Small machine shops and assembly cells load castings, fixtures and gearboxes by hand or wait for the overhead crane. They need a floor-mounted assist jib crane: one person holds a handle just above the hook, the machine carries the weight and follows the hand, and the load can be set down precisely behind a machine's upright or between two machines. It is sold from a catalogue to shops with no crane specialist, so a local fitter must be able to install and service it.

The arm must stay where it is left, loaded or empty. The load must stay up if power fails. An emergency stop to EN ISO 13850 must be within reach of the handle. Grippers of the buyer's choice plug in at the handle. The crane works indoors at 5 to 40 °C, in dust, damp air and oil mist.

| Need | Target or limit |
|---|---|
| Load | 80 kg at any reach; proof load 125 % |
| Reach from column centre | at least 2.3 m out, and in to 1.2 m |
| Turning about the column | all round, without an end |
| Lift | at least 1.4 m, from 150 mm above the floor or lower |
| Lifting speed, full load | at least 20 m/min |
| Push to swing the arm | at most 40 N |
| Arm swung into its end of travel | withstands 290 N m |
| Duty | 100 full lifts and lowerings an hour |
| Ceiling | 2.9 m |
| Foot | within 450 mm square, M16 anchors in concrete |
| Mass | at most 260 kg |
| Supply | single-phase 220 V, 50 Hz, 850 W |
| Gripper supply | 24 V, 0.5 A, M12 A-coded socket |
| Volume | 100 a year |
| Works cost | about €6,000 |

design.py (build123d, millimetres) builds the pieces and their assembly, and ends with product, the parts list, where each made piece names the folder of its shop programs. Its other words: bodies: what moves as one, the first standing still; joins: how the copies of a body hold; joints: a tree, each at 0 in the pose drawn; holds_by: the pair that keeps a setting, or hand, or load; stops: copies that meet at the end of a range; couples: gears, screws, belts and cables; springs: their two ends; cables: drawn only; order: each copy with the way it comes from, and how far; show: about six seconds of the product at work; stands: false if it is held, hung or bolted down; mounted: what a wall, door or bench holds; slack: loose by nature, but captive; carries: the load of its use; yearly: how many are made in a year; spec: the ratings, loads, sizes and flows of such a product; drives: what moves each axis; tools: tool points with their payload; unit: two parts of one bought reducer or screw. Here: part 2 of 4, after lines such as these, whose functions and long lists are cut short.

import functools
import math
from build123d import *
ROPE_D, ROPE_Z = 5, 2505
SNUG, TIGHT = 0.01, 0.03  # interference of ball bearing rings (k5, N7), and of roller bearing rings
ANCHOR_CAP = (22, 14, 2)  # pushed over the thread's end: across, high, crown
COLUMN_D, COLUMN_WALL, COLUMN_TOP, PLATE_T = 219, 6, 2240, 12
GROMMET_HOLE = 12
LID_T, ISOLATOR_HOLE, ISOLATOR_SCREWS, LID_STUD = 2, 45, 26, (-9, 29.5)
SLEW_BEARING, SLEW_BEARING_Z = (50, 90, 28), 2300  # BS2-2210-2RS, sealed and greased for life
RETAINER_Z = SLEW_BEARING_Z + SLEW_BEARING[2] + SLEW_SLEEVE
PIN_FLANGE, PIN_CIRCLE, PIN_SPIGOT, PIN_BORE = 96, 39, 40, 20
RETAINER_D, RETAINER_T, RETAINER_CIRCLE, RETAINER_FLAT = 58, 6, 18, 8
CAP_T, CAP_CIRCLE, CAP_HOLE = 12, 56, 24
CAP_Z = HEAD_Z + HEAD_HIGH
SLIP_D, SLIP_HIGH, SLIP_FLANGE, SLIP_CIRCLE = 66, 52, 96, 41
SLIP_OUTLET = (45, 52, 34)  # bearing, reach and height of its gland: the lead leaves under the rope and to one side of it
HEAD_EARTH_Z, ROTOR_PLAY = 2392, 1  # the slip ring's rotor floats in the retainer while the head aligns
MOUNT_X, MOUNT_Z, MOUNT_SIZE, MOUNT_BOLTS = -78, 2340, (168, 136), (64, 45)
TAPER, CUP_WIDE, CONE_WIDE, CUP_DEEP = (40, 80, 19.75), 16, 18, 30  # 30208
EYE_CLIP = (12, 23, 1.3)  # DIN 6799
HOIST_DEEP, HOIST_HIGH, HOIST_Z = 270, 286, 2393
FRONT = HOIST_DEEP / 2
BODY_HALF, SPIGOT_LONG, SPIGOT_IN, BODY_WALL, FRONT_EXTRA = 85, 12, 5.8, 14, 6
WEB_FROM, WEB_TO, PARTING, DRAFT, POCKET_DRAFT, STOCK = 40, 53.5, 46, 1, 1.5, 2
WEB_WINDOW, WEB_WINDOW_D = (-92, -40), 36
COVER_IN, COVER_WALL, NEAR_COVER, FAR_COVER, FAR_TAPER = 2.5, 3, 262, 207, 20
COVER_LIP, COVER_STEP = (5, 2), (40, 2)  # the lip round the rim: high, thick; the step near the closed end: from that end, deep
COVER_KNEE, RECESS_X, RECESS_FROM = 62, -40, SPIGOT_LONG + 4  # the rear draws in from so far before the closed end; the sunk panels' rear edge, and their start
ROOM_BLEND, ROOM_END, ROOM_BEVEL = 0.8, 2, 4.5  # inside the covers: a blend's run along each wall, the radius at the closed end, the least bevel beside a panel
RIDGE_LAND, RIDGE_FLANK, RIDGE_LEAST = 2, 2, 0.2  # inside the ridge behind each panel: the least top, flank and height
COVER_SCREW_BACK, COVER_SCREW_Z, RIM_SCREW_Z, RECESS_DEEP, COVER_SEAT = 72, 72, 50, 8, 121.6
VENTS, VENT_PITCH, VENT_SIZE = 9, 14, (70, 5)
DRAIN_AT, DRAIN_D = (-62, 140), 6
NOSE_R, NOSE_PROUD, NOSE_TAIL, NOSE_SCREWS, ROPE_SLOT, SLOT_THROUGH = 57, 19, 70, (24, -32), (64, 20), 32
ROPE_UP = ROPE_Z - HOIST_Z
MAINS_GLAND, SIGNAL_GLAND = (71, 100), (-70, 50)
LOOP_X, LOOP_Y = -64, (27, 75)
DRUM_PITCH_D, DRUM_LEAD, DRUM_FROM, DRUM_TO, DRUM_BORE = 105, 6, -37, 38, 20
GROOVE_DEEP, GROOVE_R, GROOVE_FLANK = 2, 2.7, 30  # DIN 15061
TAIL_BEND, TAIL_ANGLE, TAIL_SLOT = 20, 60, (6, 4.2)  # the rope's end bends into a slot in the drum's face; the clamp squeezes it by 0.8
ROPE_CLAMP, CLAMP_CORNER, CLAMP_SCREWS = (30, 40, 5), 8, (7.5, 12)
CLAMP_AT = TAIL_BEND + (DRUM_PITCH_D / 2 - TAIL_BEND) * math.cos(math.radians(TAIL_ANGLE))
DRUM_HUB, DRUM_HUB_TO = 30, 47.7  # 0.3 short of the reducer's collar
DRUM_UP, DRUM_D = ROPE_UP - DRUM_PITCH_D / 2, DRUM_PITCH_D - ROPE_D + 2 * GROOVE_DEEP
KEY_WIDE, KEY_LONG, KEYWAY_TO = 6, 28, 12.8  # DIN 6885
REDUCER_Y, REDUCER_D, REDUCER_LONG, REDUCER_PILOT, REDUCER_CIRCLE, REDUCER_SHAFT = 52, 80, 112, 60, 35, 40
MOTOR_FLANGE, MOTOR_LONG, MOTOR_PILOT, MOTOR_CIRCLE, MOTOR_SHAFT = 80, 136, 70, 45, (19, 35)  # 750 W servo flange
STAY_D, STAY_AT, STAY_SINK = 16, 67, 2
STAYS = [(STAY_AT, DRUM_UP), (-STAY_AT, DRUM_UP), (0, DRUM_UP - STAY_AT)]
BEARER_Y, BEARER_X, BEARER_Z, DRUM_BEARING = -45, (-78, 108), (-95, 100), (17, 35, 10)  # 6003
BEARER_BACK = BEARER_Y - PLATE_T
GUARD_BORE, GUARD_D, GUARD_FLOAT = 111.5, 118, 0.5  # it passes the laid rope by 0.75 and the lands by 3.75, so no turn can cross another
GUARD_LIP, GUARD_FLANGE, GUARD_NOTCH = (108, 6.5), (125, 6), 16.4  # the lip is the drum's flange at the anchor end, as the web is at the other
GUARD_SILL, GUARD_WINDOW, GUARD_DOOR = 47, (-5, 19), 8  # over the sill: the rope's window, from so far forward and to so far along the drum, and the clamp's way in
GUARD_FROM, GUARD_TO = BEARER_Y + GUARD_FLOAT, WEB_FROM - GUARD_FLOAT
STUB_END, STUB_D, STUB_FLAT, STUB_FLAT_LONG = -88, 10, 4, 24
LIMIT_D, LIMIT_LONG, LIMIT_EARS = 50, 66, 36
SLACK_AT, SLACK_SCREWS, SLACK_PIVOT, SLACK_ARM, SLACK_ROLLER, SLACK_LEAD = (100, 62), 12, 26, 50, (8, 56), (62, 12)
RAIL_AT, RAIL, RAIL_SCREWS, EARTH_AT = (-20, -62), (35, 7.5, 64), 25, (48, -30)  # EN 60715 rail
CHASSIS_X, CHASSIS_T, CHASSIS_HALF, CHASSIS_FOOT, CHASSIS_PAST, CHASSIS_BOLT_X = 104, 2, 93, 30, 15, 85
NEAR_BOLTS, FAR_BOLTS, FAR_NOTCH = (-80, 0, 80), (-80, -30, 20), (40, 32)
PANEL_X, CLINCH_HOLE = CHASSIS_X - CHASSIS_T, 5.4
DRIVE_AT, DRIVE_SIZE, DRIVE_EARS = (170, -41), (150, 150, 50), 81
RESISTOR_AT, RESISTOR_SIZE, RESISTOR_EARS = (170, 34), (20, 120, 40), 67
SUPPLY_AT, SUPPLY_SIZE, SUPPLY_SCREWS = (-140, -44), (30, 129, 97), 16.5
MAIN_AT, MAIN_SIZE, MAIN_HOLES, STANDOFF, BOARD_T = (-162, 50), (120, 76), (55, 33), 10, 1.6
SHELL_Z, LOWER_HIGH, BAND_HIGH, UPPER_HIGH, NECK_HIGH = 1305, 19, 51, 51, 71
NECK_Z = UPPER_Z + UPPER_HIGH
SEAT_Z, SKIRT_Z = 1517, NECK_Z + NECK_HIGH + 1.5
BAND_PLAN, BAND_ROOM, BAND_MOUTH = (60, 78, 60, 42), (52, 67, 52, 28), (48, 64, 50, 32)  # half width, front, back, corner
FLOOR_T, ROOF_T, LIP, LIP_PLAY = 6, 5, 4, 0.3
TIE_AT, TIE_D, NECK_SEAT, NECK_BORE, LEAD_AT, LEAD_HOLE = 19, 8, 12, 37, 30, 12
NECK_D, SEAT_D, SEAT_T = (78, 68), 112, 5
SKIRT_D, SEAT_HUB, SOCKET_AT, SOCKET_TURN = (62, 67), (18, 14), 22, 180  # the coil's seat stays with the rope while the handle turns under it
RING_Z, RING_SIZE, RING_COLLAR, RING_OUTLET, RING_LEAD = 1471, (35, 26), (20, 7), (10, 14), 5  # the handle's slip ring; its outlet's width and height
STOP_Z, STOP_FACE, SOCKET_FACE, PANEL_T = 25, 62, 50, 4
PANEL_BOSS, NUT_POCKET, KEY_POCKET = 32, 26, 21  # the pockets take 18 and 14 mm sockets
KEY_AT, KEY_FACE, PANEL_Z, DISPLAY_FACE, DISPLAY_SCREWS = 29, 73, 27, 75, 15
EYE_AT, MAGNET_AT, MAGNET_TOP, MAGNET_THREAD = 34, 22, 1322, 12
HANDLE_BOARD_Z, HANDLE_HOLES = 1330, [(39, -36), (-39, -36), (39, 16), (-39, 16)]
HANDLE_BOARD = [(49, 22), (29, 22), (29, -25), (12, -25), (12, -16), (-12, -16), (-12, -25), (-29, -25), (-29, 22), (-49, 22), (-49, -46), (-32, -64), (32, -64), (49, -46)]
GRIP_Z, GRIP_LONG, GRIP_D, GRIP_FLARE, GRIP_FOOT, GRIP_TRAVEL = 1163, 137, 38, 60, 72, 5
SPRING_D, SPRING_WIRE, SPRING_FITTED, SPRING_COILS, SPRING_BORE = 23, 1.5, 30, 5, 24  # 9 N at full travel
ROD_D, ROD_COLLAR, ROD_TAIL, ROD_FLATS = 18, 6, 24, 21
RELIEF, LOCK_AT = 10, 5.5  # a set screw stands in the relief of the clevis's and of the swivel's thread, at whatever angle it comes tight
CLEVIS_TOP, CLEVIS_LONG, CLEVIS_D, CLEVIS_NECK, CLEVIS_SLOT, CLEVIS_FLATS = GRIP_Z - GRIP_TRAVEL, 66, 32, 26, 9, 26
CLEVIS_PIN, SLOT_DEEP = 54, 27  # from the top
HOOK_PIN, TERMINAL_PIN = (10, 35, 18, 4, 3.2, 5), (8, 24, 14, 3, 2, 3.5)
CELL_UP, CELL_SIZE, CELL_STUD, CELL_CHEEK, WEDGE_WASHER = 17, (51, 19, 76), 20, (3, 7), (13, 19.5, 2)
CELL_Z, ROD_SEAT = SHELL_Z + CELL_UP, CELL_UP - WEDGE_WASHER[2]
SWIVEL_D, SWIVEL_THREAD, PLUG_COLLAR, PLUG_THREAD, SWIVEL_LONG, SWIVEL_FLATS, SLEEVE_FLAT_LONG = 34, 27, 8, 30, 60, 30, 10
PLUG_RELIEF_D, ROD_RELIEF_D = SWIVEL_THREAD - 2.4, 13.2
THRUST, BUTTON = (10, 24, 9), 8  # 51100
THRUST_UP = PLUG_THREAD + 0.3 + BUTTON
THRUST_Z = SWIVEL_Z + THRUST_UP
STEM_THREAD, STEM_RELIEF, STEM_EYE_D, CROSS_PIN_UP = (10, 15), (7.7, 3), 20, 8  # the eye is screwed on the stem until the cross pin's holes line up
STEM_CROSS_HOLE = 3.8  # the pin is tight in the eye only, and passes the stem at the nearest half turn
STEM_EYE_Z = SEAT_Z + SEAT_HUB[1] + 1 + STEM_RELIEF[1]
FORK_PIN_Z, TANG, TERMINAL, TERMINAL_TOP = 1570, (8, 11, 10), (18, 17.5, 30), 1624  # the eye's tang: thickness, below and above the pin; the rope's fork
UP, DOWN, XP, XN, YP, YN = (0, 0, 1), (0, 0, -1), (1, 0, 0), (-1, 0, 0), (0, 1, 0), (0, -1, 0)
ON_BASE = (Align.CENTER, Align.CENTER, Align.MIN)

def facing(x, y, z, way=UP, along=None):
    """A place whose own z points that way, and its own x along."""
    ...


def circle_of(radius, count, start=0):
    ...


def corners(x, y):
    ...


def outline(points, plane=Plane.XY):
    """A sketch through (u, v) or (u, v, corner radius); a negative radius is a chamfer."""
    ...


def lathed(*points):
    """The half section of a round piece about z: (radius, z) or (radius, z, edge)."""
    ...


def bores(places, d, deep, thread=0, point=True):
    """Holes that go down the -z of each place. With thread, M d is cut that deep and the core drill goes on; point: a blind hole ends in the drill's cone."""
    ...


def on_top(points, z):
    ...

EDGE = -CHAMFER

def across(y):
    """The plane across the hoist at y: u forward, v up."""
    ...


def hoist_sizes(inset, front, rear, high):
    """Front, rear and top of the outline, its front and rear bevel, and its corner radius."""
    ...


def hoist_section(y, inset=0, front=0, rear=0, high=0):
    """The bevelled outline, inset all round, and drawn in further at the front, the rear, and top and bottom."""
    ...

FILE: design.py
def make_hoist_casting():
    """The body as it leaves the sand, with stock on its rims and front."""
    end, lean, slope = BODY_HALF + SPIGOT_LONG + STOCK, math.tan(math.radians(DRAFT + 0.1)), math.tan(math.radians(POCKET_DRAFT))
    with BuildPart() as casting:
        loft([hoist_section(y, abs(y - PARTING) * lean, front=-2 * STOCK) for y in (-end, PARTING, end)], ruled=True)
        for floor, mouth in ((WEB_FROM, -end), (WEB_TO, end)):
            with BuildPart(mode=Mode.SUBTRACT) as pocket:
                loft([hoist_section(y, BODY_WALL - abs(y - floor) * slope, front=FRONT_EXTRA) for y in (floor, mouth)], ruled=True)
                fillet(pocket.faces().sort_by_distance((0, PARTING, 0))[0].edges(), 4)
    return casting.part


STUDS = [(y, z + MOUNT_Z - HOIST_Z) for y, z in corners(*MOUNT_BOLTS)]
NOSE_HOLES = [(side * NOSE_SCREWS[0], ROPE_UP + NOSE_SCREWS[1]) for side in (1, -1)]
REDUCER_HOLES = [(x, z + DRUM_UP) for x, z in circle_of(REDUCER_CIRCLE, 4, 45)]
RIM_HOLES = [(side * (BODY_HALF + SPIGOT_LONG / 2), z) for side in (1, -1) for z in (RIM_SCREW_Z, -RIM_SCREW_Z)]


def make_hoist_body():
    with BuildPart() as body:
        add(make_hoist_casting())
        split(bisect_by=Plane.YZ.offset(FRONT), keep=Keep.BOTTOM)
        for side in (1, -1):  # spigots for the covers
            with BuildPart(mode=Mode.SUBTRACT):
                with Locations(facing(0, side * BODY_HALF, 0, (0, side, 0))):
                    Box(400, 400, 20, align=ON_BASE)
                extrude(hoist_section(side * BODY_HALF, SPIGOT_IN), SPIGOT_LONG, dir=(0, side, 0), mode=Mode.SUBTRACT)
        with BuildSketch(Plane.YZ.offset(FRONT)):
            with Locations((0, ROPE_UP)):
                SlotOverall(*ROPE_SLOT)
        extrude(amount=-SLOT_THROUGH, mode=Mode.SUBTRACT)
        near, far = lambda points: [facing(x, WEB_TO, z, YP) for x, z in points], lambda points: [facing(x, WEB_FROM, z, YN) for x, z in points]
        front, sink = lambda points: [facing(FRONT, y, z, XP) for y, z in points], WEB_TO - REDUCER_Y
        for holes in (
            bores(near([(0, DRUM_UP)]), REDUCER_D + 2, sink, point=False), bores(near([(0, DRUM_UP)]), REDUCER_PILOT, sink + 3.5, point=False), bores(near([(0, DRUM_UP)]), 32, 16),
            bores(near([WEB_WINDOW]), WEB_WINDOW_D, 16), bores(far(REDUCER_HOLES), 6.6, 16), bores(far(REDUCER_HOLES), 11, 6, point=False),
            bores(near(STAYS), 9, 16), bores(near(STAYS), STAY_D, STAY_SINK, point=False), bores(far(STAYS), STAY_D, STAY_SINK, point=False),
            bores(near([(CHASSIS_BOLT_X, z) for z in NEAR_BOLTS]), 6, 16),
            bores(front(STUDS), 12, 24), bores(front(NOSE_HOLES), 5, 15, thread=12), bores(front([MAINS_GLAND, SIGNAL_GLAND]), 16, 24),
            bores([facing(SPIGOT_IN - FRONT, y, z, XN) for y, z in RIM_HOLES], 4, 10), bores([facing(LOOP_X, y, -HOIST_HIGH / 2, DOWN) for y in LOOP_Y], GROMMET_HOLE, 16),
        ):
            add(holes, mode=Mode.SUBTRACT)
    return body.part


def cover_rows(long, taper):
    """From the rim to the closed end: y; how far front, rear, and top and bottom are drawn in; the share of the wall that lies along y, and across it."""
    step, deep = long - COVER_STEP[0], COVER_STEP[1]
    return [(0, 0, 0, 0, 0, 1), (SPIGOT_LONG + 2, 0.2, 0.2, 0.2, 0, 1), (long - COVER_KNEE, 11, 10, 3 + taper, 0.5, 0.95), (step, 12.5, 40, 3.5 + taper, 0.55, 0.9), (step + deep, 12.5 + deep, 43, 3.6 + taper, 0.6, 0.9),
            (long - 30, 16, 54, 4 + taper, 0.6, 0.85), (long - 14, 24, 80, 5 + taper, 0.7, 0.8), (long - 4, 36, 98, 8 + taper, 0.9, 0.6), (long, 48, 108, 14 + taper, 1, 0.4)]


def recess_level(y, long, taper):
    return HOIST_HIGH / 2 - COVER_IN - (3 + taper + RECESS_DEEP) * (y - RECESS_FROM) / (long - COVER_KNEE - RECESS_FROM)


def cover_skin(long, taper):
    """From the cover's rim at y = 0 to its closed end."""
    with BuildPart() as skin:
        loft([hoist_section(y, COVER_IN, *ins) for y, *ins, _, _ in cover_rows(long, taper)], ruled=True)
        extrude(hoist_section(0, COVER_IN - COVER_LIP[0]), COVER_LIP[1], dir=YP)
        for side in (1, -1):  # the sunk panels, top and bottom
            def panel(y):
                z = recess_level(y, long, taper)
                return outline([(RECESS_X, side * z, COVER_WALL / 2), (RECESS_X - 60, side * (z + 60)), (160, side * (z + 60)), (160, side * z)], across(y))
            loft([panel(RECESS_FROM), panel(long + 1)], ruled=True, mode=Mode.SUBTRACT)
    return skin.part


def room_section(y, inset, front, rear, high, panel):
    """The cover's inside at y, with every corner rounded: front bevel, sunk panel, the ridge behind it, rear bevel."""
    x1, x0, z, a, b, r = hoist_sizes(inset, front, rear, high)
    sunk, foot = z - panel, RECESS_X - 0.4 * COVER_WALL
    bevel, back = max(a - sunk, ROOM_BEVEL), x0 + b - sunk
    spare = foot - back - RIDGE_LAND  # the ridge runs out where the rear bevel reaches the panel
    rise = max(min(max(sunk, RIDGE_LEAST), spare / 2, spare - RIDGE_LAND), -RIDGE_LEAST)
    flank = max(rise, RIDGE_FLANK)
    land = max(foot - flank - back - rise, RIDGE_LAND if spare > 0 else ROOM_BEVEL)
    crest, blend = back + rise + land, ROOM_BLEND / math.tan(math.atan(abs(rise) / flank) / 2)
    half = [(x1, panel - bevel, min(r, 2.2 * bevel)), (x1 - bevel, panel, r * bevel / a), (crest + flank, panel, blend), (crest, panel + rise, blend),
            (back + rise, panel + rise, min(r, 2 * (land - ROOM_BLEND))), (x0, z - b, r)]
    return outline(half + [(u, -v, r) for u, v, r in half[::-1]], across(y))


def part_way(one, other, share):
    return [a + (b - a) * share for a, b in zip(one, other)]


@functools.cache
def cover_room(long, taper):
    """Its corners are blended with half the wall or more; twin ribs beside each front screw seat on the chassis"""
    rows = [[y - COVER_WALL * along, COVER_IN + COVER_WALL * share, *ins] for y, *ins, along, share in cover_rows(long, taper)]
    toward = lambda row, other, by: part_way(row, other, by / abs(other[0] - row[0]))
    rows.insert(2, toward(rows[1], rows[2], RECESS_DEEP))
    mouth, (knee, step, *nose, end) = rows[:3], rows[3:]
    nose.insert(1, part_way(*nose[:2], 1 / 3))  # the ridge has run out by here
    nose += [[*toward(end, nose[-1], ROOM_END * (1 - math.sin(a))), ROOM_END * (1 - math.cos(a))] for a in map(math.radians, (0, 25, 45, 65, 90))]  # the panels roll into the closed end
    walls = [[*mouth, toward(knee, mouth[-1], 3 * ROOM_BLEND)], [toward(knee, step, 3 * ROOM_BLEND), part_way(knee, step, 0.3), part_way(knee, step, 0.8), toward(step, knee, ROOM_BLEND)], [toward(step, nose[0], ROOM_BLEND), *nose]]
    section = lambda y, inset, front, rear, high, roll=0: room_section(y, inset, front, rear, high, min(recess_level(y, long, taper) - COVER_WALL - roll, HOIST_HIGH / 2 - inset - high))
    sections = [[section(*row) for row in wall] for wall in walls]
    start = long - COVER_SCREW_BACK - 8
    with BuildPart() as room:
        loft(sections[0], ruled=True)
        for k, corner in enumerate((knee, step)):
            crown = part_way(part_way(walls[k][-1], walls[k + 1][0], 0.5), corner, 0.4)
            loft([sections[k][-1], section(*crown), sections[k + 1][0]])
            loft(sections[k + 1], ruled=True)
        for z in (screw_z + side * 4 for screw_z in (COVER_SCREW_Z, -COVER_SCREW_Z) for side in (1, -1)):
            rib = lambda y, grown: outline([(x + FRONT + 0.3, v + z) for x, v in corners(FRONT - CHASSIS_X + grown, 0.8 + grown)], across(y))
            loft([rib(start, 0), rib(long, 0.8)], ruled=True, mode=Mode.SUBTRACT)
    return room.part


def cover_openings(long):
    """What pierces the cover from the front, and from the rear."""
    out = FRONT + 30
    seats = [facing(out, long - COVER_SCREW_BACK, z, XP) for z in (COVER_SCREW_Z, -COVER_SCREW_Z)]
    with BuildPart() as vents:
        with BuildSketch(Plane.YZ.offset(-out - 2)):
            with Locations((long / 2 - 10, 0)):
                with GridLocations(0, VENT_PITCH, 1, VENTS):
                    SlotOverall(*VENT_SIZE)
        extrude(amount=50)
    return (bores(seats, 4.5, out - COVER_SEAT + 6) + bores(seats, 8.5, out - COVER_SEAT, point=False),
            bores([facing(-out, SPIGOT_LONG / 2, z, XN) for z in (RIM_SCREW_Z, -RIM_SCREW_Z)], 4.5, 40) + vents.solids())


def hoist_cover(long, taper=0):
    with BuildPart() as cover:
        add(cover_skin(long, taper))
        add(cover_room(long, taper), mode=Mode.SUBTRACT)
        for opening in sum(cover_openings(long), []):
            add(opening, mode=Mode.SUBTRACT)
    return cover.part


def make_near_cover():
    with BuildPart() as cover:
        add(hoist_cover(NEAR_COVER))
        add(bores([facing(*DRAIN_AT, -HOIST_HIGH / 2, DOWN)], DRAIN_D, 25), mode=Mode.SUBTRACT)
    return cover.part


def make_far_cover():
    return hoist_cover(FAR_COVER, FAR_TAPER)


def make_rope_nose():
    """About the rope, from the body's front face."""
    with BuildPart() as nose:
        revolve(outline([(NOSE_PROUD, 0), (NOSE_PROUD, NOSE_R, -7), (-18, NOSE_R, 60), (-NOSE_TAIL, NOSE_R - 17), (-NOSE_TAIL, 0)]), Axis.X)
        extrude(Pos(-FRONT, 0, -ROPE_UP) * hoist_section(0, -0.5, front=-2 * STOCK), 2 * NOSE_R, both=True, mode=Mode.SUBTRACT)
        with BuildSketch(Plane.YZ):
            Circle(NOSE_R)
        extrude(amount=2 * STOCK + 1)
        with BuildSketch(Plane.YZ):
            SlotOverall(*ROPE_SLOT)
        extrude(amount=NOSE_PROUD, mode=Mode.SUBTRACT)
        seats = [facing(NOSE_PROUD, y, z - ROPE_UP, XP) for y, z in NOSE_HOLES]
        add(bores(seats, 5.5, NOSE_PROUD + 1), mode=Mode.SUBTRACT)
        add(bores(seats, 9.5, 8, point=False), mode=Mode.SUBTRACT)
    return nose.part


def drum_section():
    return lathed((DRUM_BORE / 2, DRUM_FROM), (DRUM_D / 2, DRUM_FROM), (DRUM_D / 2, DRUM_TO), (DRUM_HUB / 2, DRUM_TO), (DRUM_HUB / 2, DRUM_HUB_TO), (DRUM_BORE / 2, DRUM_HUB_TO, EDGE))


def rope_tail():
    """The middle line of the rope's end on the drum's face, from the last turn inward."""
    r, start = DRUM_PITCH_D / 2, math.radians(TAIL_ANGLE)
    bend = CenterArc(((r - TAIL_BEND) * math.cos(start), (r - TAIL_BEND) * math.sin(start)), TAIL_BEND, TAIL_ANGLE, -TAIL_ANGLE, mode=Mode.PRIVATE)
    return Wire([bend.edge(), Edge.make_line(bend @ 1, (CLAMP_AT, -ROPE_CLAMP[1] / 2 - 2))])


def tail_slot():
    with BuildSketch() as slot:
        for edge in rope_tail().edges():
            SlotArc(edge, TAIL_SLOT[0])
    return slot.sketch


CLAMP_HOLES = [(CLAMP_AT + x, y) for x, y in corners(*CLAMP_SCREWS)]


def make_drum():
    """About z; the rope leaves at +x, z = 0"""
    floor, over, flank = DRUM_D / 2 - GROOVE_DEEP, DRUM_D / 2 + 0.2, math.radians(GROOVE_FLANK)
    apex = floor + GROOVE_R * (1 - 1 / math.sin(flank))
    groove = lathed((apex, 0, GROOVE_R), (over, (apex - over) * math.tan(flank)), (over, (over - apex) * math.tan(flank)))
    turn = Solid.sweep(groove, Wire(Edge.make_helix(DRUM_LEAD, DRUM_LEAD, floor)), is_frenet=True)
    with BuildPart() as drum:
        revolve(drum_section(), Axis.Z)
        for k in range(DRUM_FROM // DRUM_LEAD - 1, DRUM_TO // DRUM_LEAD + 1):
            add(Pos(0, 0, k * DRUM_LEAD) * turn, mode=Mode.SUBTRACT)
        with Locations((KEYWAY_TO / 2, 0, 0)):
            Box(KEYWAY_TO, KEY_WIDE, 200, mode=Mode.SUBTRACT)
        extrude(Pos(0, 0, DRUM_FROM) * tail_slot(), TAIL_SLOT[1], dir=UP, mode=Mode.SUBTRACT)
        add(bores([facing(x, y, DRUM_FROM, DOWN) for x, y in CLAMP_HOLES], 5, 16, thread=13), mode=Mode.SUBTRACT)
    return drum.part


def make_rope_clamp():
    with BuildPart() as clamp:
        with BuildSketch():
            RectangleRounded(*ROPE_CLAMP[:2], CLAMP_CORNER)
        extrude(amount=ROPE_CLAMP[2])
        with Locations(on_top(corners(*CLAMP_SCREWS), ROPE_CLAMP[2])):
            CounterSinkHole(5.5 / 2, 11.3 / 2, counter_sink_angle=90)
    return clamp.part


def make_drum_stub():
    press, seat, end = DRUM_BORE / 2 + 0.02, (DRUM_BEARING[0] + SNUG) / 2, STUB_D / 2 - 0.02
    with BuildPart() as stub:
        revolve(lathed((0, STUB_END), (end, STUB_END, EDGE), (end, BEARER_Y - DRUM_BEARING[2]), (seat, BEARER_Y - DRUM_BEARING[2], EDGE), (seat, BEARER_Y), (11.25, BEARER_Y), (11.25, DRUM_FROM),
                       (press, DRUM_FROM), (press, DRUM_FROM + 25, -1), (0, DRUM_FROM + 25)), Axis.Z)
        with Locations((STUB_FLAT + 5, 0, STUB_END)):
            Box(10, 20, STUB_FLAT_LONG, align=ON_BASE, mode=Mode.SUBTRACT)
    return stub.part


STAY_LONG = WEB_FROM - BEARER_Y + 2 * STAY_SINK


def tapped_bar(d, long, thread, deep):
    with BuildPart() as bar:
        revolve(lathed((0, 0), (d / 2, 0, EDGE), (d / 2, long, EDGE), (0, long)), Axis.Z)
        add(bores([Pos(0, 0, long), facing(0, 0, 0, DOWN)], thread, deep + 3, thread=deep), mode=Mode.SUBTRACT)
    return bar.part


def make_drum_stay():
    """Holds the bearing plate and the rope guard"""
    return tapped_bar(STAY_D - 0.15, STAY_LONG, 8, 18)


def rope_guard_section():
    bore, r, lip, flange = GUARD_BORE / 2, GUARD_D / 2, GUARD_FROM + GUARD_LIP[1], GUARD_FROM + GUARD_FLANGE[1]
    return lathed((GUARD_LIP[0] / 2, GUARD_FROM), (GUARD_FLANGE[0] / 2, GUARD_FROM, EDGE), (GUARD_FLANGE[0] / 2, flange, EDGE), (r, flange), (r, GUARD_TO, -1), (bore, GUARD_TO, -1), (bore, lip), (GUARD_LIP[0] / 2, lip))


GUARD_NOTCHES = [(z - DRUM_UP, x) for x, z in STAYS]


def make_rope_guard():
    """About the drum's axis, x up and y forward. It slides in between the stays, which key its flange"""
    with BuildPart() as guard:
        revolve(rope_guard_section(), Axis.Z)
        with Locations(on_top(GUARD_NOTCHES, GUARD_FROM)):
            Cylinder(GUARD_NOTCH / 2, GUARD_FLANGE[1], align=ON_BASE, mode=Mode.SUBTRACT)
        with Locations((GUARD_SILL, 0, GUARD_FROM)):
            Box(GUARD_D, GUARD_D, GUARD_DOOR, align=(Align.MIN, Align.CENTER, Align.MIN), mode=Mode.SUBTRACT)
        with Locations((GUARD_SILL, GUARD_WINDOW[0], GUARD_FROM)):
            Box(GUARD_D, GUARD_D, GUARD_WINDOW[1] - GUARD_FROM, align=Align.MIN, mode=Mode.SUBTRACT)
    return guard.part


LIMIT_HOLES = [(x, z + DRUM_UP) for x, z in circle_of(LIMIT_EARS, 2)]
SLACK_HOLES = [(SLACK_AT[0], SLACK_AT[1] + side * SLACK_SCREWS) for side in (1, -1)]
RAIL_HOLES = [(RAIL_AT[0], RAIL_AT[1] + side * RAIL_SCREWS) for side in (1, -1)]
BEARER_TAPS = {4: LIMIT_HOLES + SLACK_HOLES + RAIL_HOLES, 5: [EARTH_AT], 6: [(CHASSIS_BOLT_X, z) for z in FAR_BOLTS]}


def make_bearing_plate():
    """x forward, y up, z = 0 on the drum's side"""
    (x0, x1), (z0, z1) = BEARER_X, BEARER_Z
    under = lambda points: [facing(x, y, 0, DOWN) for x, y in points]
    with BuildPart() as plate:
        half, floor = ROPE_CLAMP[1] / 2 + 2, DRUM_UP + CLAMP_AT - CLAMP_SCREWS[0] - 6
        notch = [(half, z1), (half, floor, 4), (-half, floor, 4), (-half, z1)]  # the rope clamp and its screws come through here
        extrude(outline([(x0, z0, 10), (x1, z0, 10), (x1, z1, 10), *notch, (x0, z1, 10)]), PLATE_T)
        for holes in (bores(under([(0, DRUM_UP)]), DRUM_BEARING[1] - SNUG, DRUM_BEARING[2], point=False), bores(under([(0, DRUM_UP)]), 29, 14), bores(under(STAYS), 9, 14),
                      bores(under(STAYS), STAY_D, STAY_SINK, point=False), bores(under([SLACK_LEAD]), 14, 14), *(bores(under(points), d, 14) for d, points in BEARER_TAPS.items())):
            add(holes, mode=Mode.SUBTRACT)
    return plate.part


def pair(at, apart):
    return [(at[0] + apart, at[1]), (at[0] - apart, at[1])]


SUPPLY_HOLES = [(SUPPLY_AT[0], SUPPLY_AT[1] + side * SUPPLY_SCREWS) for side in (1, -1)]
MAIN_POSTS = [(MAIN_AT[0] + y, MAIN_AT[1] + z) for y, z in corners(*MAIN_HOLES)]
CHASSIS = {  # side, foot's seat, cover, foot bolts, clinch nuts, other holes
    "near": (1, WEB_TO, NEAR_COVER, NEAR_BOLTS, pair(DRIVE_AT, DRIVE_EARS) + pair(RESISTOR_AT, RESISTOR_EARS), []),
    "far": (-1, BEARER_BACK, FAR_COVER, FAR_BOLTS, [], [(3.4, SUPPLY_HOLES), (4.2, MAIN_POSTS)]),
}


def cover_screws(side, cover):
    return [(side * (BODY_HALF + cover - COVER_SCREW_BACK), z) for z in (COVER_SCREW_Z, -COVER_SCREW_Z)]

def chassis(side, seat, cover, bolts, nuts, plain):
    """An angle of sheet that carries the electrics and the cover"""
    t, end, toe = CHASSIS_T, side * (BODY_HALF + cover - COVER_SCREW_BACK + CHASSIS_PAST), CHASSIS_X - CHASSIS_FOOT
    with BuildPart() as angle:
        extrude(outline([(toe, seat), (CHASSIS_X, seat, 2 * t), (CHASSIS_X, end), (PANEL_X, end), (PANEL_X, seat + side * t, t), (toe, seat + side * t)]), CHASSIS_HALF, both=True)
        if side < 0:  # room for the leads that come in at the front
            with Locations((0, seat - FAR_NOTCH[0], FAR_NOTCH[1])):
                Box(200, 100, 100, align=Align.MIN, mode=Mode.SUBTRACT)
        add(bores([facing(CHASSIS_BOLT_X, seat + side * t, z, (0, side, 0)) for z in bolts], 6.6, 3), mode=Mode.SUBTRACT)
        for d, points in [(CLINCH_HOLE, nuts + cover_screws(side, cover))] + plain:
            add(bores([facing(CHASSIS_X, y, z, XP) for y, z in points], d, 3), mode=Mode.SUBTRACT)
    return angle.part


def make_near_chassis():
    return chassis(*CHASSIS["near"])


def make_far_chassis():
    return chassis(*CHASSIS["far"])


def make_main_board():
    with BuildPart() as board:
        with BuildSketch():
            Rectangle(*MAIN_SIZE)
            with Locations(corners(*MAIN_HOLES)):
                Circle(3.2 / 2, mode=Mode.SUBTRACT)
        extrude(amount=BOARD_T)
    return board.part


# ================================================================ handle
TIES = corners(TIE_AT, TIE_AT)
TIE_LONG = NECK_Z - ROOF_T - SHELL_Z - FLOOR_T


def plan(size, z, inset=0):
    half, front, back, corner = (v - inset for v in size)
    with BuildSketch(Plane.XY.offset(z)) as section:
        with Locations((0, (back - front) / 2)):
            RectangleRounded(2 * half, front + back, corner)
    return section.sketch


def make_lower_shell():
    post = HANDLE_BOARD_Z - SHELL_Z
    with BuildPart() as shell:
        loft([plan((42, 56, 42, 38), 0), plan(BAND_PLAN, LOWER_HIGH - 2, 4), plan(BAND_PLAN, LOWER_HIGH, 4)], ruled=True)
        extrude(plan(BAND_ROOM, LOWER_HIGH, LIP_PLAY), LIP)
        with BuildPart(mode=Mode.SUBTRACT):
            loft([plan((41, 55, 41, 35), FLOOR_T), plan(BAND_ROOM, LOWER_HIGH, 3), plan(BAND_ROOM, LOWER_HIGH + LIP, 3)], ruled=True)
            with BuildSketch():  # ribs under the board's posts
                with Locations([(math.copysign(abs(x) + 10, x), y) for x, y in HANDLE_HOLES]):
                    SlotCenterToCenter(20, 9)
            extrude(amount=LOWER_HIGH + LIP, mode=Mode.SUBTRACT)
        with Locations(on_top(HANDLE_HOLES, LOWER_HIGH + LIP)):
            Cylinder(3.5, post - LOWER_HIGH - LIP, align=ON_BASE)
        with Locations((0, 0, FLOOR_T)):  # the load cell's pedestal; its cheeks touch only the cell's lower arm
            Box(CELL_SIZE[0], CELL_SIZE[1] + LIP_PLAY + 2 * CELL_CHEEK[0], CELL_UP + CELL_CHEEK[1] - FLOOR_T, align=ON_BASE)
        with Locations((0, 0, CELL_UP)):
            Box(CELL_SIZE[0], CELL_SIZE[1] + LIP_PLAY, CELL_CHEEK[1], align=ON_BASE, mode=Mode.SUBTRACT)
        add(bores([Pos(0, 0, CELL_UP)], ROD_D + LIP_PLAY, CELL_UP + 1), mode=Mode.SUBTRACT)
        with Locations((0, 0, FLOOR_T)):
            Cylinder(WEDGE_WASHER[1] / 2 + LIP_PLAY, CELL_UP + CELL_CHEEK[1], align=ON_BASE, mode=Mode.SUBTRACT)
        under = lambda points: [facing(x, y, 0, DOWN) for x, y in points]
        for holes in (bores(on_top(HANDLE_HOLES, post), 2.3, 10, point=False), bores(under(TIES), 4.5, 8), bores(under(TIES), 8.2, 2.4, point=False),
                      bores(under([(0, -MAGNET_AT)]), 8.5, 8), bores(under([(0, EYE_AT)]), 8.3, 8), bores(under([(0, EYE_AT)]), 10.6, 1.6, point=False)):
            add(holes, mode=Mode.SUBTRACT)
    return shell.part


def make_head_band():
    with BuildPart() as band:
        loft([plan(BAND_PLAN, z, inset) for z, inset in ((0, 3), (10, 0.7), (24, 0), (40, 1), (BAND_HIGH, 4.5))])
        loft([plan(BAND_ROOM, 0), plan(BAND_ROOM, BAND_HIGH - 11), plan(BAND_MOUTH, BAND_HIGH - LIP), plan(BAND_MOUTH, BAND_HIGH)], ruled=True, mode=Mode.SUBTRACT)
        with BuildSketch(Plane.XZ.offset(DISPLAY_FACE)):  # display and keys
            with Locations((0, PANEL_Z)):
                Rectangle(37, 25)
                with GridLocations(2 * KEY_AT, 0, 2, 1):
                    Circle(8)
        extrude(amount=6, mode=Mode.SUBTRACT)
        with Locations((0, -DISPLAY_FACE, PANEL_Z)):
            Box(22.6, 24, 16.6, mode=Mode.SUBTRACT)
        keys = [facing(side * KEY_AT, -DISPLAY_FACE, PANEL_Z, YN) for side in (1, -1)]
        add(bores(keys, 12.3, 14), mode=Mode.SUBTRACT)
        add(bores([facing(side * KEY_AT, -KEY_FACE + 12, PANEL_Z, YP) for side in (1, -1)], KEY_POCKET, 12 - PANEL_T, point=False), mode=Mode.SUBTRACT)
        add(bores(keys, 16, DISPLAY_FACE - KEY_FACE, point=False), mode=Mode.SUBTRACT)
        add(bores([facing(side * DISPLAY_SCREWS, -DISPLAY_FACE, PANEL_Z, YN) for side in (1, -1)], 1.7, 10), mode=Mode.SUBTRACT)
    return band.part


STOP_PLACE, SOCKET_PLACE = facing(0, -STOP_FACE, STOP_Z, YN), facing(-SOCKET_FACE, 0, STOP_Z, XN)


def make_upper_shell():
    crown = (43, 46, 43, 34)
    with BuildPart() as shell:
        loft([plan(BAND_MOUTH, 0, -2.5), plan(crown, UPPER_HIGH)])
        fillet(shell.faces().sort_by(Axis.Z)[-1].edges(), 2)
        extrude(plan(BAND_MOUTH, 0, LIP_PLAY), -LIP)
        with Locations(STOP_PLACE, SOCKET_PLACE):
            Cylinder(PANEL_BOSS / 2, 16, align=(Align.CENTER, Align.CENTER, Align.MAX))
        loft([plan(BAND_MOUTH, -LIP, 3), plan(BAND_MOUTH, 0, 3), plan(crown, UPPER_HIGH - ROOF_T, 3.5)], ruled=True, mode=Mode.SUBTRACT)
        for holes in (bores([STOP_PLACE, SOCKET_PLACE], 16.3, 20), bores([place * facing(0, 0, -20, DOWN) for place in (STOP_PLACE, SOCKET_PLACE)], NUT_POCKET, 20 - PANEL_T, point=False),
                      bores([Pos(0, 0, UPPER_HIGH)], NECK_BORE, 6, point=False), bores(on_top(TIES, UPPER_HIGH), 4.5, 6), bores([Pos(LEAD_AT, 0, UPPER_HIGH)], LEAD_HOLE, 6, point=False)):
            add(holes, mode=Mode.SUBTRACT)
    return shell.part


def make_handle_neck():
    with BuildPart() as neck:
        revolve(lathed((NECK_BORE / 2, 0), (NECK_D[0] / 2, 0), (NECK_D[1] / 2, NECK_HIGH), (NECK_BORE / 2, NECK_HIGH, -1)), Axis.Z)
        add(bores(on_top(TIES, NECK_HIGH), 4.5, NECK_HIGH + 1), mode=Mode.SUBTRACT)
        add(bores(on_top(TIES, NECK_HIGH), 8.2, NECK_HIGH - NECK_SEAT, point=False), mode=Mode.SUBTRACT)
        extrude(outline([(LEAD_AT - 7, 0), (45, 0), (45, 40), (LEAD_AT - 7, 18)], Plane.XZ), 7, both=True, mode=Mode.SUBTRACT)  # way in for the lead
        with Locations((0, 0, RING_Z - NECK_Z + 4)):  # takes the slip ring's outlet, and so turns its case
            Box(NECK_D[0], RING_OUTLET[0] + 0.4, NECK_HIGH, align=(Align.MIN, Align.CENTER, Align.MIN), mode=Mode.SUBTRACT)
    return neck.part


SEAT_SOCKET = Rot(0, 0, SOCKET_TURN) * Pos(SOCKET_AT, 0, 0)


def make_coil_seat():
    """From the face that the coil lies on."""
    bore, hub, low = THRUST[0] / 2 + 0.05, SEAT_HUB[0] / 2, SKIRT_Z - SEAT_Z
    inside, outside = (d / 2 for d in SKIRT_D)
    with BuildPart() as seat:
        revolve(lathed((bore, -SEAT_T), (inside, -SEAT_T), (inside, low), (outside, low, EDGE), (outside, -SEAT_T, 5), (SEAT_D / 2, -SEAT_T, -1.5), (SEAT_D / 2, 0, EDGE),
                       (hub, 0), (hub, SEAT_HUB[1], EDGE), (bore, SEAT_HUB[1])), Axis.Z)
        add(bores([SEAT_SOCKET], 16, SEAT_T + 1, point=False), mode=Mode.SUBTRACT)
        add(bores([facing(hub, 0, SEAT_HUB[1] / 2, XP)], 4, hub - 2, point=False), mode=Mode.SUBTRACT)
    return seat.part


def make_head_tie():
    return tapped_bar(TIE_D, TIE_LONG, 4, 11)


def make_handle_board():
    with BuildPart() as board:
        extrude(outline([(x, y, 1) for x, y in HANDLE_BOARD]), BOARD_T)
        add(bores(on_top(HANDLE_HOLES, BOARD_T), 3.2, 3), mode=Mode.SUBTRACT)
    return board.part


ROD_FOOT = CLEVIS_TOP - SHELL_Z


def make_load_rod():
    """From the underside of the head; M12 into the load cell, M16 into the clevis"""
    r, collar, seat = ROD_D / 2, SPRING_BORE / 2 - 0.25, ROD_SEAT
    with BuildPart() as rod:
        revolve(lathed((0, ROD_FOOT - ROD_TAIL), (8, ROD_FOOT - ROD_TAIL, -1.2), (8, ROD_FOOT - RELIEF), (ROD_RELIEF_D / 2, ROD_FOOT - RELIEF), (ROD_RELIEF_D / 2, ROD_FOOT), (r, ROD_FOOT), (r, -ROD_COLLAR), (collar, -ROD_COLLAR, EDGE), (collar, 0),
                       (r, 0), (r, seat), (4.7, seat), (4.7, seat + 3), (6, seat + 3), (6, seat + CELL_STUD, -1), (0, seat + CELL_STUD)), Axis.Z)
        with Locations([(side * (ROD_FLATS / 2 + 5), 0, -ROD_COLLAR) for side in (1, -1)]):  # for the spanner
            Box(10, ROD_D, ROD_COLLAR, align=ON_BASE, mode=Mode.SUBTRACT)
    return rod.part


GRIP_LOW_SEAT = SPRING_FITTED - GRIP_TRAVEL
GRIP_HIGH_SEAT = SHELL_Z - ROD_COLLAR - SPRING_FITTED - GRIP_Z


def make_grip():
    bore, room, r, top = ROD_D / 2 + 0.1, SPRING_BORE / 2, GRIP_D / 2, GRIP_LONG
    with BuildPart() as grip:
        revolve(lathed((room, 0, EDGE), (GRIP_FOOT / 2, 0, -1), (GRIP_FOOT / 2, 5, 1.5), (r - 1.5, 12, 6), (r + 0.5, 45, 30), (r + 0.5, 85, 30), (r - 1.5, top - 24, 8), (GRIP_FLARE / 2, top - 12, 4), (GRIP_FLARE / 2, top, -1),
                       (room, top, EDGE), (room, GRIP_HIGH_SEAT), (bore, GRIP_HIGH_SEAT), (bore, GRIP_LOW_SEAT), (room, GRIP_LOW_SEAT)), Axis.Z)
        add(bores([Pos(0, -MAGNET_AT, top)], 5, MAGNET_THREAD + 3, thread=MAGNET_THREAD + 1), mode=Mode.SUBTRACT)
    return grip.part


MAGNET_UP = MAGNET_TOP - GRIP_Z - GRIP_LONG


def make_magnet_pin():
    """Keeps the grip from turning and carries its magnet up to the Hall sensor"""
    with BuildPart() as pin:
        revolve(lathed((0, -MAGNET_THREAD), (2.5, -MAGNET_THREAD, EDGE), (2.5, -1.5), (1.9, -1.5), (1.9, 0), (4, 0), (4, MAGNET_UP, -0.3), (3.05, MAGNET_UP), (3.05, MAGNET_UP - 3), (0, MAGNET_UP - 3)), Axis.Z)
    return pin.part


def make_upper_grip_spring():
    return ring(SPRING_D - 2 * SPRING_WIRE, SPRING_D, SPRING_FITTED)


def make_lower_grip_spring():
    return make_upper_grip_spring()


def make_clevis():
    """Down from its top face."""
    r, neck = CLEVIS_D / 2, CLEVIS_NECK / 2
    with BuildPart() as clevis:
        revolve(lathed((0, -CLEVIS_LONG), (r, -CLEVIS_LONG, -3), (r, -21), (neck, -18), (neck, 0, EDGE), (0, 0)), Axis.Z)
        add(bores([Pos(0, 0, 0)], 16, ROD_TAIL + 8, thread=ROD_TAIL + 4), mode=Mode.SUBTRACT)
        with Locations((0, 0, -CLEVIS_LONG)):
            Box(40, CLEVIS_SLOT, SLOT_DEEP, align=ON_BASE, mode=Mode.SUBTRACT)
            with GridLocations(0, CLEVIS_FLATS + 10, 1, 2):
                Box(40, 10, SLOT_DEEP, align=ON_BASE, mode=Mode.SUBTRACT)
        add(bores([facing(0, r, -CLEVIS_PIN, YP)], HOOK_PIN[0] + 0.2, CLEVIS_D) + bores([facing(neck, 0, -LOCK_AT, XP)], 5, neck - 4, point=False), mode=Mode.SUBTRACT)
    return clevis.part


def make_swivel_plug():
    """From its lock washer on the load cell"""
    thread, r = SWIVEL_THREAD / 2, SWIVEL_D / 2
    with BuildPart() as plug:
        revolve(lathed((0, -CELL_STUD), (6, -CELL_STUD, -1), (6, -3), (4.7, -3), (4.7, 0), (r, 0, EDGE), (r, PLUG_COLLAR), (PLUG_RELIEF_D / 2, PLUG_COLLAR), (PLUG_RELIEF_D / 2, PLUG_COLLAR + RELIEF), (thread, PLUG_COLLAR + RELIEF),
                       (thread, PLUG_COLLAR + PLUG_THREAD, -1), (0, PLUG_COLLAR + PLUG_THREAD)), Axis.Z)
        Box(40, SWIVEL_FLATS, 100, mode=Mode.INTERSECT)
    return plug.part


def make_swivel_sleeve():
    r, seat, hole, roof = SWIVEL_D / 2, THRUST[1] / 2 + 0.1, THRUST[0] / 2 + 0.1, THRUST_UP + THRUST[2]
    with BuildPart() as sleeve:
        revolve(lathed((SWIVEL_THREAD / 2, 0), (r, 0, EDGE), (r, SWIVEL_LONG), (hole, SWIVEL_LONG), (hole, roof), (seat, roof), (seat, PLUG_THREAD + 7), (12.75, PLUG_THREAD + 7), (12.75, PLUG_THREAD + 3), (SWIVEL_THREAD / 2, PLUG_THREAD + 3)), Axis.Z)
        with Locations([(0, side * (SWIVEL_FLATS / 2 + 5), SWIVEL_LONG - SLEEVE_FLAT_LONG) for side in (1, -1)]):
            Box(40, 10, SLEEVE_FLAT_LONG, align=ON_BASE, mode=Mode.SUBTRACT)
        add(bores([facing(0, r, LOCK_AT, YP)], 4, r / 2, point=False), mode=Mode.SUBTRACT)
    return sleeve.part


STEM_SHOULDER = STEM_EYE_Z - THRUST_Z
EYE_PIN = FORK_PIN_Z - STEM_EYE_Z


def make_swivel_stem():
    """From the face that bears on the thrust bearing"""
    r, neck, top = THRUST[0] / 2 - 0.01, STEM_RELIEF[0] / 2, STEM_SHOULDER + STEM_THREAD[1]
    with BuildPart() as stem:
        revolve(lathed((0, -BUTTON), (10, -BUTTON, -1), (10, 0), (r, 0), (r, STEM_SHOULDER - STEM_RELIEF[1]), (neck, STEM_SHOULDER - STEM_RELIEF[1]), (neck, STEM_SHOULDER), (r, STEM_SHOULDER), (r, top, -1), (0, top)), Axis.Z)
        add(bores([facing(0, r, STEM_SHOULDER + CROSS_PIN_UP, YP)], STEM_CROSS_HOLE, 2 * r + 1), mode=Mode.SUBTRACT)
    return stem.part


def stem_eye_section():
    return lathed((0, 0), (STEM_EYE_D / 2, 0, EDGE), (STEM_EYE_D / 2, EYE_PIN + TANG[2], -3), (0, EYE_PIN + TANG[2]))


def make_stem_eye():
    """From its under face. The rope's fork is pinned to its tang, so a rope is changed with the handle shut"""
    r, (thick, below, above) = STEM_EYE_D / 2, TANG
    with BuildPart() as eye:
        revolve(stem_eye_section(), Axis.Z)
        add(bores([facing(0, 0, 0, DOWN)], STEM_THREAD[0], STEM_THREAD[1] + 5.5, thread=STEM_THREAD[1] + 3), mode=Mode.SUBTRACT)
        with Locations([(0, side * (thick + r) / 2, EYE_PIN - below) for side in (1, -1)]):
            Box(2 * r, r, below + above, align=ON_BASE, mode=Mode.SUBTRACT)
        add(bores([facing(0, r, EYE_PIN, YP)], TERMINAL_PIN[0] + 0.1, 2 * r) + bores([facing(0, r, CROSS_PIN_UP, YP)], 3, 2 * r + 1), mode=Mode.SUBTRACT)
    return eye.part


# ================================================================ standard parts
FLATS = {4: 7, 5: 8, 6: 10, 8: 13, 12: 18, 16: 24}


@functools.cache
def ring(bore, outside, wide, inner=(), outer=()):
    """inner, outer: the edges of its bore and of its rim."""
    with BuildPart() as part:
        revolve(lathed((bore / 2, 0, *inner), (outside / 2, 0, *outer), (outside / 2, wide, *outer), (bore / 2, wide, *inner)), Axis.Z)
    return part.part


@functools.cache
def screw(kind, d, long):
    """cap: ISO 4762, button: ISO 7380, sunk: ISO 10642, pan: ISO 7045 and tapping screws, set: ISO 4026, hex: ISO 4017, rod: threaded rod."""
    r, key = d / 2, {3: 2.5, 4: 3, 5: 4, 6: 5, 8: 6, 10: 8, 16: 14}.get(d, 0)
    cap = {3: 5.5, 4: 7, 5: 8.5, 6: 10, 8: 13, 10: 16}.get(d, 0) / 2
    head, top, socket = {
        "cap": ([(r, 0), (cap, 0), (cap, d, -0.1 * d)], d, key),
        "button": ([(r, 0), (0.95 * d, 0), (0.95 * d, 0.1 * d), (0.72 * d, 0.38 * d), (0.4 * d, 0.55 * d)], 0.55 * d, 0.6 * d),
        "sunk": ([(r, -0.62 * d), (1.12 * d, 0)], 0, 0.66 * d),
        "pan": ([(r, 0), (0.94 * d, 0), (0.94 * d, 0.45 * d), (0.6 * d, 0.8 * d)], 0.8 * d, 0.5 * d),
        "set": ([(r, 0)], 0, 0.5 * d),
    }.get(kind, ([(r, 0)], 0, 0))
    with BuildPart() as part:
        revolve(lathed((0, -long), (r, -long, -min(0.6, 0.12 * d)), *head, (0, top)), Axis.Z)
        if kind == "hex":
            with BuildSketch():
                RegularPolygon(FLATS[d] / 2, 6, major_radius=False)
            extrude(amount={6: 4, 12: 7.5}[d])
        if socket:
            with BuildSketch(Plane.XY.offset(top)):
                RegularPolygon(socket / 2, 6, major_radius=False)
            extrude(amount=-0.42 * d, mode=Mode.SUBTRACT)
    return part.part


@functools.cache
def nut(d, locking=False):
    """ISO 4032, or ISO 7040 with its nylon ring."""
    high = {4: 3.2, 5: 4.7, 6: 5.2, 8: 6.8, 12: 10.8, 16: 14.8}[d]
    with BuildPart() as part:
        with BuildSketch():
            RegularPolygon(FLATS[d] / 2, 6, major_radius=False)
        extrude(amount=high)
        if locking:
            Cylinder(0.47 * FLATS[d], high + 0.3 * d, align=ON_BASE)
        Hole(d / 2)
    return part.part


def washer(d):
    return ring(*{8: (8.4, 16, 1.6), 10: (10.5, 20, 2), 12: (13, 24, 2.5), 16: (17, 30, 3)}[d])


def clevis_pin(size):
    """From the face under its head; the shank points to -z."""
    d, long, head, high, hole, from_end = size
    r = d / 2 - 0.02
    with BuildPart() as pin:
        revolve(lathed((0, -long), (r, -long, -1), (r, 0), (head / 2, 0), (head / 2, high, -1), (0, high)), Axis.Z)
        add(bores([facing(r, 0, from_end - long, XP)], hole, d + 1), mode=Mode.SUBTRACT)
    return pin.part


def split_pin(size):
    """ISO 1234, about the middle of its clevis pin; its eye and its spread legs are drawn flat"""
    d, *_, hole, _ = size
    r, eye, knee = 0.45 * hole, 0.9 * hole, -d / 2 - 0.1
    with BuildPart() as pin:
        with Locations((0, 0, knee)):
            Cylinder(r, d + r, align=ON_BASE)
            Box(4 * hole, 2 * r, hole / 4, align=(Align.CENTER, Align.CENTER, Align.MAX))
        with Locations(facing(0, 0, d / 2 + eye + 0.1, YP)):
            Cylinder(eye, 2 * r)
            Cylinder(eye - hole / 3, 2 * r, mode=Mode.SUBTRACT)
        with Locations((0, 0, d / 2 + eye)):
            Box(hole / 10, 2 * hole, 2 * d, align=(Align.CENTER, Align.CENTER, Align.MAX), mode=Mode.SUBTRACT)
    return pin.part


def ball_race(size, outer, corner=EDGE):
    bore, outside, wide = size
    parting = bore + 0.32 * (outside - bore)
    return ring(parting + 0.4, outside, wide, outer=(EDGE,)) if outer else ring(bore, parting, wide, inner=(corner,))


def spherical_race(outer):
    bore, outside, wide = SLEW_BEARING
    edge, crown, seat, corner = (36.2, 38.2, outside / 2, -1) if outer else (36, 38, bore / 2, 1)
    with BuildPart() as race:
        with BuildSketch(Plane.XZ):
            with BuildLine():
                ThreePointArc((edge, 0), (crown, wide / 2), (edge, wide))
                Polyline((edge, wide), (seat + corner, wide), (seat, wide - 1), (seat, 1), (seat + corner, 0), (edge, 0))
            make_face()
        revolve(axis=Axis.Z)
    return race.part


def make_taper_cone():
    """With its rollers, from its back face."""
    with BuildPart() as cone:
        revolve(lathed((TAPER[0] / 2, 0, -1), (28.5, 0), (28.5, 2), (37, 3.75), (33.4, CONE_WIDE), (TAPER[0] / 2, CONE_WIDE)), Axis.Z)
    return cone.part


def make_taper_cup():
    low = TAPER[2] - CUP_WIDE
    with BuildPart() as cup:
        revolve(lathed((37.05, low), (TAPER[1] / 2, low), (TAPER[1] / 2, TAPER[2], -1), (33, TAPER[2])), Axis.Z)
    return cup.part


def lip_seal(size):
    shaft, bore, wide = size[0] / 2, size[1] / 2, size[2]
    with BuildPart() as seal:
        revolve(lathed((shaft + 2, 0), (bore, 0, EDGE), (bore, wide, EDGE), (bore - 2, wide), (bore - 2, 2), (shaft + 4, 2), (shaft + 3, wide - 1), (shaft + 1, wide - 1), (shaft, wide - 2.5), (shaft, wide - 3)), Axis.Z)
    return seal.part


def circlip(groove, inside, thick):
    with BuildPart() as clip:
        add(ring(inside, groove, thick))
        with Locations((groove / 2, 0, 0)):
            Box(groove / 2, groove / 6, 4 * thick, mode=Mode.SUBTRACT)
    return clip.part


@functools.cache
def make_gland():
    with BuildPart() as gland:
        revolve(lathed((4.5, -8), (8, -8), (8, 0), (7.6, 0), (7.6, 5.5), (10.6, 5.5), (10.6, 20), (7.6, 25), (4.5, 25)), Axis.Z)
        with BuildSketch():
            RegularPolygon(9.5, 6, major_radius=False)
            Circle(4.5, mode=Mode.SUBTRACT)
        extrude(amount=3.5)
    return gland.part


@functools.cache
def make_grommet():
    with BuildPart() as grommet:
        revolve(lathed((3.6, -7), (6, -7), (6, 0), (9, 0), (9, 3, 1.5), (4.5, 3)), Axis.Z)
    return grommet.part


@functools.cache
def make_anchor_cap():
    """From the anchor's end."""
    (across, high, crown), grip = ANCHOR_CAP, 8 - TIGHT / 2
    return panel_part((0, 0), (grip, 0), (grip, crown - high, EDGE), (across / 2 - 1, crown - high), (across / 2, crown, 3), (0, crown))


def make_eye_clip():
    with BuildPart() as clip:
        add(ring(*EYE_CLIP))
        Box(EYE_CLIP[1], 10.2, 4, align=(Align.MIN, Align.CENTER, Align.CENTER), mode=Mode.SUBTRACT)
    return clip.part


def make_lead_grip():
    """From inside the crown."""
    r = LEAD_HOLE / 2
    return panel_part((RING_LEAD / 2, -2), (r + 2, -2), (r + 2, 0), (r - 0.05, 0), (r - 0.05, ROOF_T), (r + 0.4, ROOF_T), (r - 0.5, ROOF_T + 3), (RING_LEAD / 2, ROOF_T + 3))


def make_rail():
    """EN 60715 top-hat rail; it runs along y."""
    half, high, long = RAIL[0] / 2, RAIL[1], RAIL[2]
    side = [(13.5, 0), (13.5, high - 1), (half, high - 1), (half, high), (12.5, high), (12.5, 1)]
    with BuildPart() as rail:
        extrude(outline(side + [(-x, z) for x, z in side[::-1]], Plane.XZ), long / 2, both=True)
        add(bores(on_top([(0, RAIL_SCREWS), (0, -RAIL_SCREWS)], 1), 4.5, 2), mode=Mode.SUBTRACT)
    return rail.part


# ================================================================ bought units
def make_isolator():
    with BuildPart() as switch:
        with BuildSketch():
            RectangleRounded(66, 66, 4)
        extrude(amount=6)
        Cylinder(22, 46, align=(Align.CENTER, Align.CENTER, Align.MAX))
        add(bores(on_top(corners(ISOLATOR_SCREWS, ISOLATOR_SCREWS), 6), 4.5, 7) + bores([Pos(0, 0, 6)], 8.1, 25, point=False), mode=Mode.SUBTRACT)
    return switch.part


def make_isolator_knob():
    with BuildPart() as knob:
        revolve(lathed((0, -18.9), (4, -18.9), (4, 6.1), (24, 6.1), (23, 16, 2), (0, 16)), Axis.Z)
        with BuildSketch(Plane.XY.offset(16)):
            SlotOverall(42, 11, rotation=90)
        extrude(amount=12, taper=5)
    return knob.part


SLIP_GLAND = Rot(0, 0, SLIP_OUTLET[0]) * facing(SLIP_OUTLET[1], 0, SLIP_OUTLET[2], XP)


def make_slip_ring():
    with BuildPart() as stator:
        revolve(lathed((10.1, 0), (SLIP_FLANGE / 2 + 4, 0), (SLIP_FLANGE / 2 + 4, 5), (SLIP_D / 2, 5), (SLIP_D / 2, SLIP_HIGH, 4), (0, SLIP_HIGH), (0, 40.1), (15.1, 40.1), (15.1, 9.9), (10.1, 9.9)), Axis.Z)
        add(bores(on_top(circle_of(SLIP_CIRCLE + 4, 4), 5), 5.5, 6), mode=Mode.SUBTRACT)
        with Locations(SLIP_GLAND):
            Cylinder(8, SLIP_OUTLET[1] - SLIP_D / 2 + 3, align=(Align.CENTER, Align.CENTER, Align.MAX))
    return stator.part


SLIP_FOOT = RETAINER_Z - 10 - CAP_Z - CAP_T


def make_slip_rotor():
    stem = PIN_BORE / 2 - ROTOR_PLAY
    with BuildPart() as rotor:
        revolve(lathed((0, SLIP_FOOT), (stem, SLIP_FOOT, -1), (stem, 0), (9.9, 0), (9.9, 10), (15, 10), (15, 40), (0, 40)), Axis.Z)
        with Locations((RETAINER_FLAT - ROTOR_PLAY + 5, 0, SLIP_FOOT)):
            Box(10, 30, 25, align=ON_BASE, mode=Mode.SUBTRACT)
    return rotor.part


MOTOR_HOLES = circle_of(MOTOR_CIRCLE, 4, 45)


def make_reducer_case():
    """From its mounting face; the motor's side is +z."""
    with BuildPart() as case:
        revolve(lathed((0, -3), (REDUCER_PILOT / 2 - 0.01, -3, EDGE), (REDUCER_PILOT / 2 - 0.01, 0), (REDUCER_D / 2, 0, EDGE), (REDUCER_D / 2, REDUCER_LONG - 30), (0, REDUCER_LONG - 30)), Axis.Z)
        with BuildSketch(Plane.XY.offset(REDUCER_LONG - 30)):
            RectangleRounded(MOTOR_FLANGE + 2, MOTOR_FLANGE + 2, 6)
        extrude(amount=30)
        revolve(lathed((0, -3), (12.6, -3), (12.6, 29.9), (25.1, 29.9), (25.1, 60.1), (20.1, 60.1), (20.1, REDUCER_LONG - 5.9), (16, REDUCER_LONG - 5.9), (16, REDUCER_LONG - 4), (MOTOR_PILOT / 2, REDUCER_LONG - 4), (MOTOR_PILOT / 2, REDUCER_LONG), (0, REDUCER_LONG)), Axis.Z, mode=Mode.SUBTRACT)
        add(bores([facing(x, y, 0, DOWN) for x, y in circle_of(REDUCER_CIRCLE, 4, 45)] + on_top(MOTOR_HOLES, REDUCER_LONG), 6, 14, point=False), mode=Mode.SUBTRACT)
    return case.part


def make_reducer_output():
    shoulder = -4
    with BuildPart() as shaft:
        revolve(lathed((0, -REDUCER_SHAFT), (DRUM_BORE / 2 - 0.01, -REDUCER_SHAFT, -1), (DRUM_BORE / 2 - 0.01, shoulder), (12.5, shoulder), (12.5, 30), (25, 30), (25, 60), (0, 60)), Axis.Z)
        with BuildSketch(Plane.YZ.offset(DRUM_BORE / 2 - 3.5)):  # its key, DIN 6885
            with Locations((0, shoulder - 4 - KEY_LONG / 2)):
                SlotOverall(KEY_LONG, KEY_WIDE - 0.04, rotation=90)
        extrude(amount=KEY_WIDE)
    return shaft.part


def make_reducer_input():
    with BuildPart() as hub:
        revolve(lathed((0, 60.2), (20, 60.2), (20, REDUCER_LONG - 6), (MOTOR_SHAFT[0] / 2, REDUCER_LONG - 6), (MOTOR_SHAFT[0] / 2, REDUCER_LONG - MOTOR_SHAFT[1] - 2), (0, REDUCER_LONG - MOTOR_SHAFT[1] - 2)), Axis.Z)
        with Locations((0, 0, REDUCER_LONG - MOTOR_SHAFT[1] - 2)):
            Box(KEYWAY_TO, KEY_WIDE, MOTOR_SHAFT[1], align=(Align.MIN, Align.CENTER, Align.MIN), mode=Mode.SUBTRACT)
    return hub.part


def make_motor_case():
    """From its flange; brake and encoder sit in its tail."""
    with BuildPart() as case:
        Cylinder(MOTOR_PILOT / 2 - 0.01, 3, align=(Align.CENTER, Align.CENTER, Align.MAX))
        with BuildSketch():
            RectangleRounded(MOTOR_FLANGE, MOTOR_FLANGE, 6)
        extrude(amount=8)
        extrude(outline([(x, y, -25) for x, y in corners(MOTOR_FLANGE / 2, MOTOR_FLANGE / 2)], Plane.XY.offset(8)), MOTOR_LONG - 30)
        Cylinder(36, MOTOR_LONG, align=ON_BASE)
        with Locations([(0, -MOTOR_FLANGE / 2, z) for z in (30, 65, 100)]):  # plugs: power, brake, encoder
            Box(22, 24, 20)
        revolve(lathed((0, -3), (9.6, -3), (9.6, 19.9), (20.1, 19.9), (20.1, 70.1), (0, 70.1)), Axis.Z, mode=Mode.SUBTRACT)
        add(bores(on_top(MOTOR_HOLES, 8), 6.6, 9), mode=Mode.SUBTRACT)
    return case.part


def make_motor_rotor():
    with BuildPart() as rotor:
        revolve(lathed((0, -MOTOR_SHAFT[1]), (MOTOR_SHAFT[0] / 2, -MOTOR_SHAFT[1], EDGE), (MOTOR_SHAFT[0] / 2, 20), (20, 20), (20, 70), (0, 70)), Axis.Z)
        with BuildSketch(Plane.YZ.offset(MOTOR_SHAFT[0] / 2 - 3.5)):  # its key, DIN 6885: h9 in the hub's JS9 keyway, seated on its flanks
            with Locations((0, 3 + KEY_LONG / 2 - MOTOR_SHAFT[1])):
                SlotOverall(KEY_LONG, KEY_WIDE, rotation=90)
        extrude(amount=KEY_WIDE)
    return rotor.part


def make_limit_switch():
    with BuildPart() as case:
        with BuildSketch():
            SlotCenterToCenter(2 * LIMIT_EARS, 14)
        extrude(amount=4)
        Cylinder(LIMIT_D / 2, LIMIT_LONG, align=ON_BASE)
        revolve(lathed((0, 0), (8.1, 0), (8.1, 9.9), (12.1, 9.9), (12.1, 34.1), (0, 34.1)), Axis.Z, mode=Mode.SUBTRACT)
        add(bores(on_top(circle_of(LIMIT_EARS, 2), 4), 4.5, 5), mode=Mode.SUBTRACT)
    return case.part


def make_limit_rotor():
    with BuildPart() as hub:
        revolve(lathed((0, 10), (12, 10), (12, 34), (0, 34)), Axis.Z)
        with BuildSketch(Plane.XY.offset(10)):
            Circle(STUB_D / 2)
            split(bisect_by=Plane.YZ.offset(STUB_FLAT + 0.03), keep=Keep.BOTTOM)
        extrude(amount=22, mode=Mode.SUBTRACT)
    return hub.part


def make_slack_switch():
    """x forward, y down, z toward the web."""
    with BuildPart() as switch:
        with Locations((0, -6, 0)):
            Box(26, 56, 16, align=ON_BASE)
        add(bores(on_top([(0, SLACK_SCREWS), (0, -SLACK_SCREWS)], 16), 4.5, 17) + bores([Pos(0, -SLACK_PIVOT, 16)], 5.1, 12, point=False), mode=Mode.SUBTRACT)
    return switch.part


def make_slack_lever():
    """Its roller lies across under the rope, and springs up when the rope goes slack."""
    pivot, rod = (0, -SLACK_PIVOT), (-SLACK_ARM, SLACK_AT[1] - ROPE_UP + ROPE_D / 2 + SLACK_ROLLER[0] / 2)
    with BuildPart() as lever:
        with BuildSketch(Plane.XY.offset(16.1)):
            SlotArc(Edge.make_line(pivot, rod), 9)
        extrude(amount=4)
        with Locations((*pivot, 4.1)):
            Cylinder(2.5, 12, align=ON_BASE)
        with Locations((*rod, 20.1)):
            Cylinder(SLACK_ROLLER[0] / 2, SLACK_ROLLER[1], align=ON_BASE)
    return lever.part
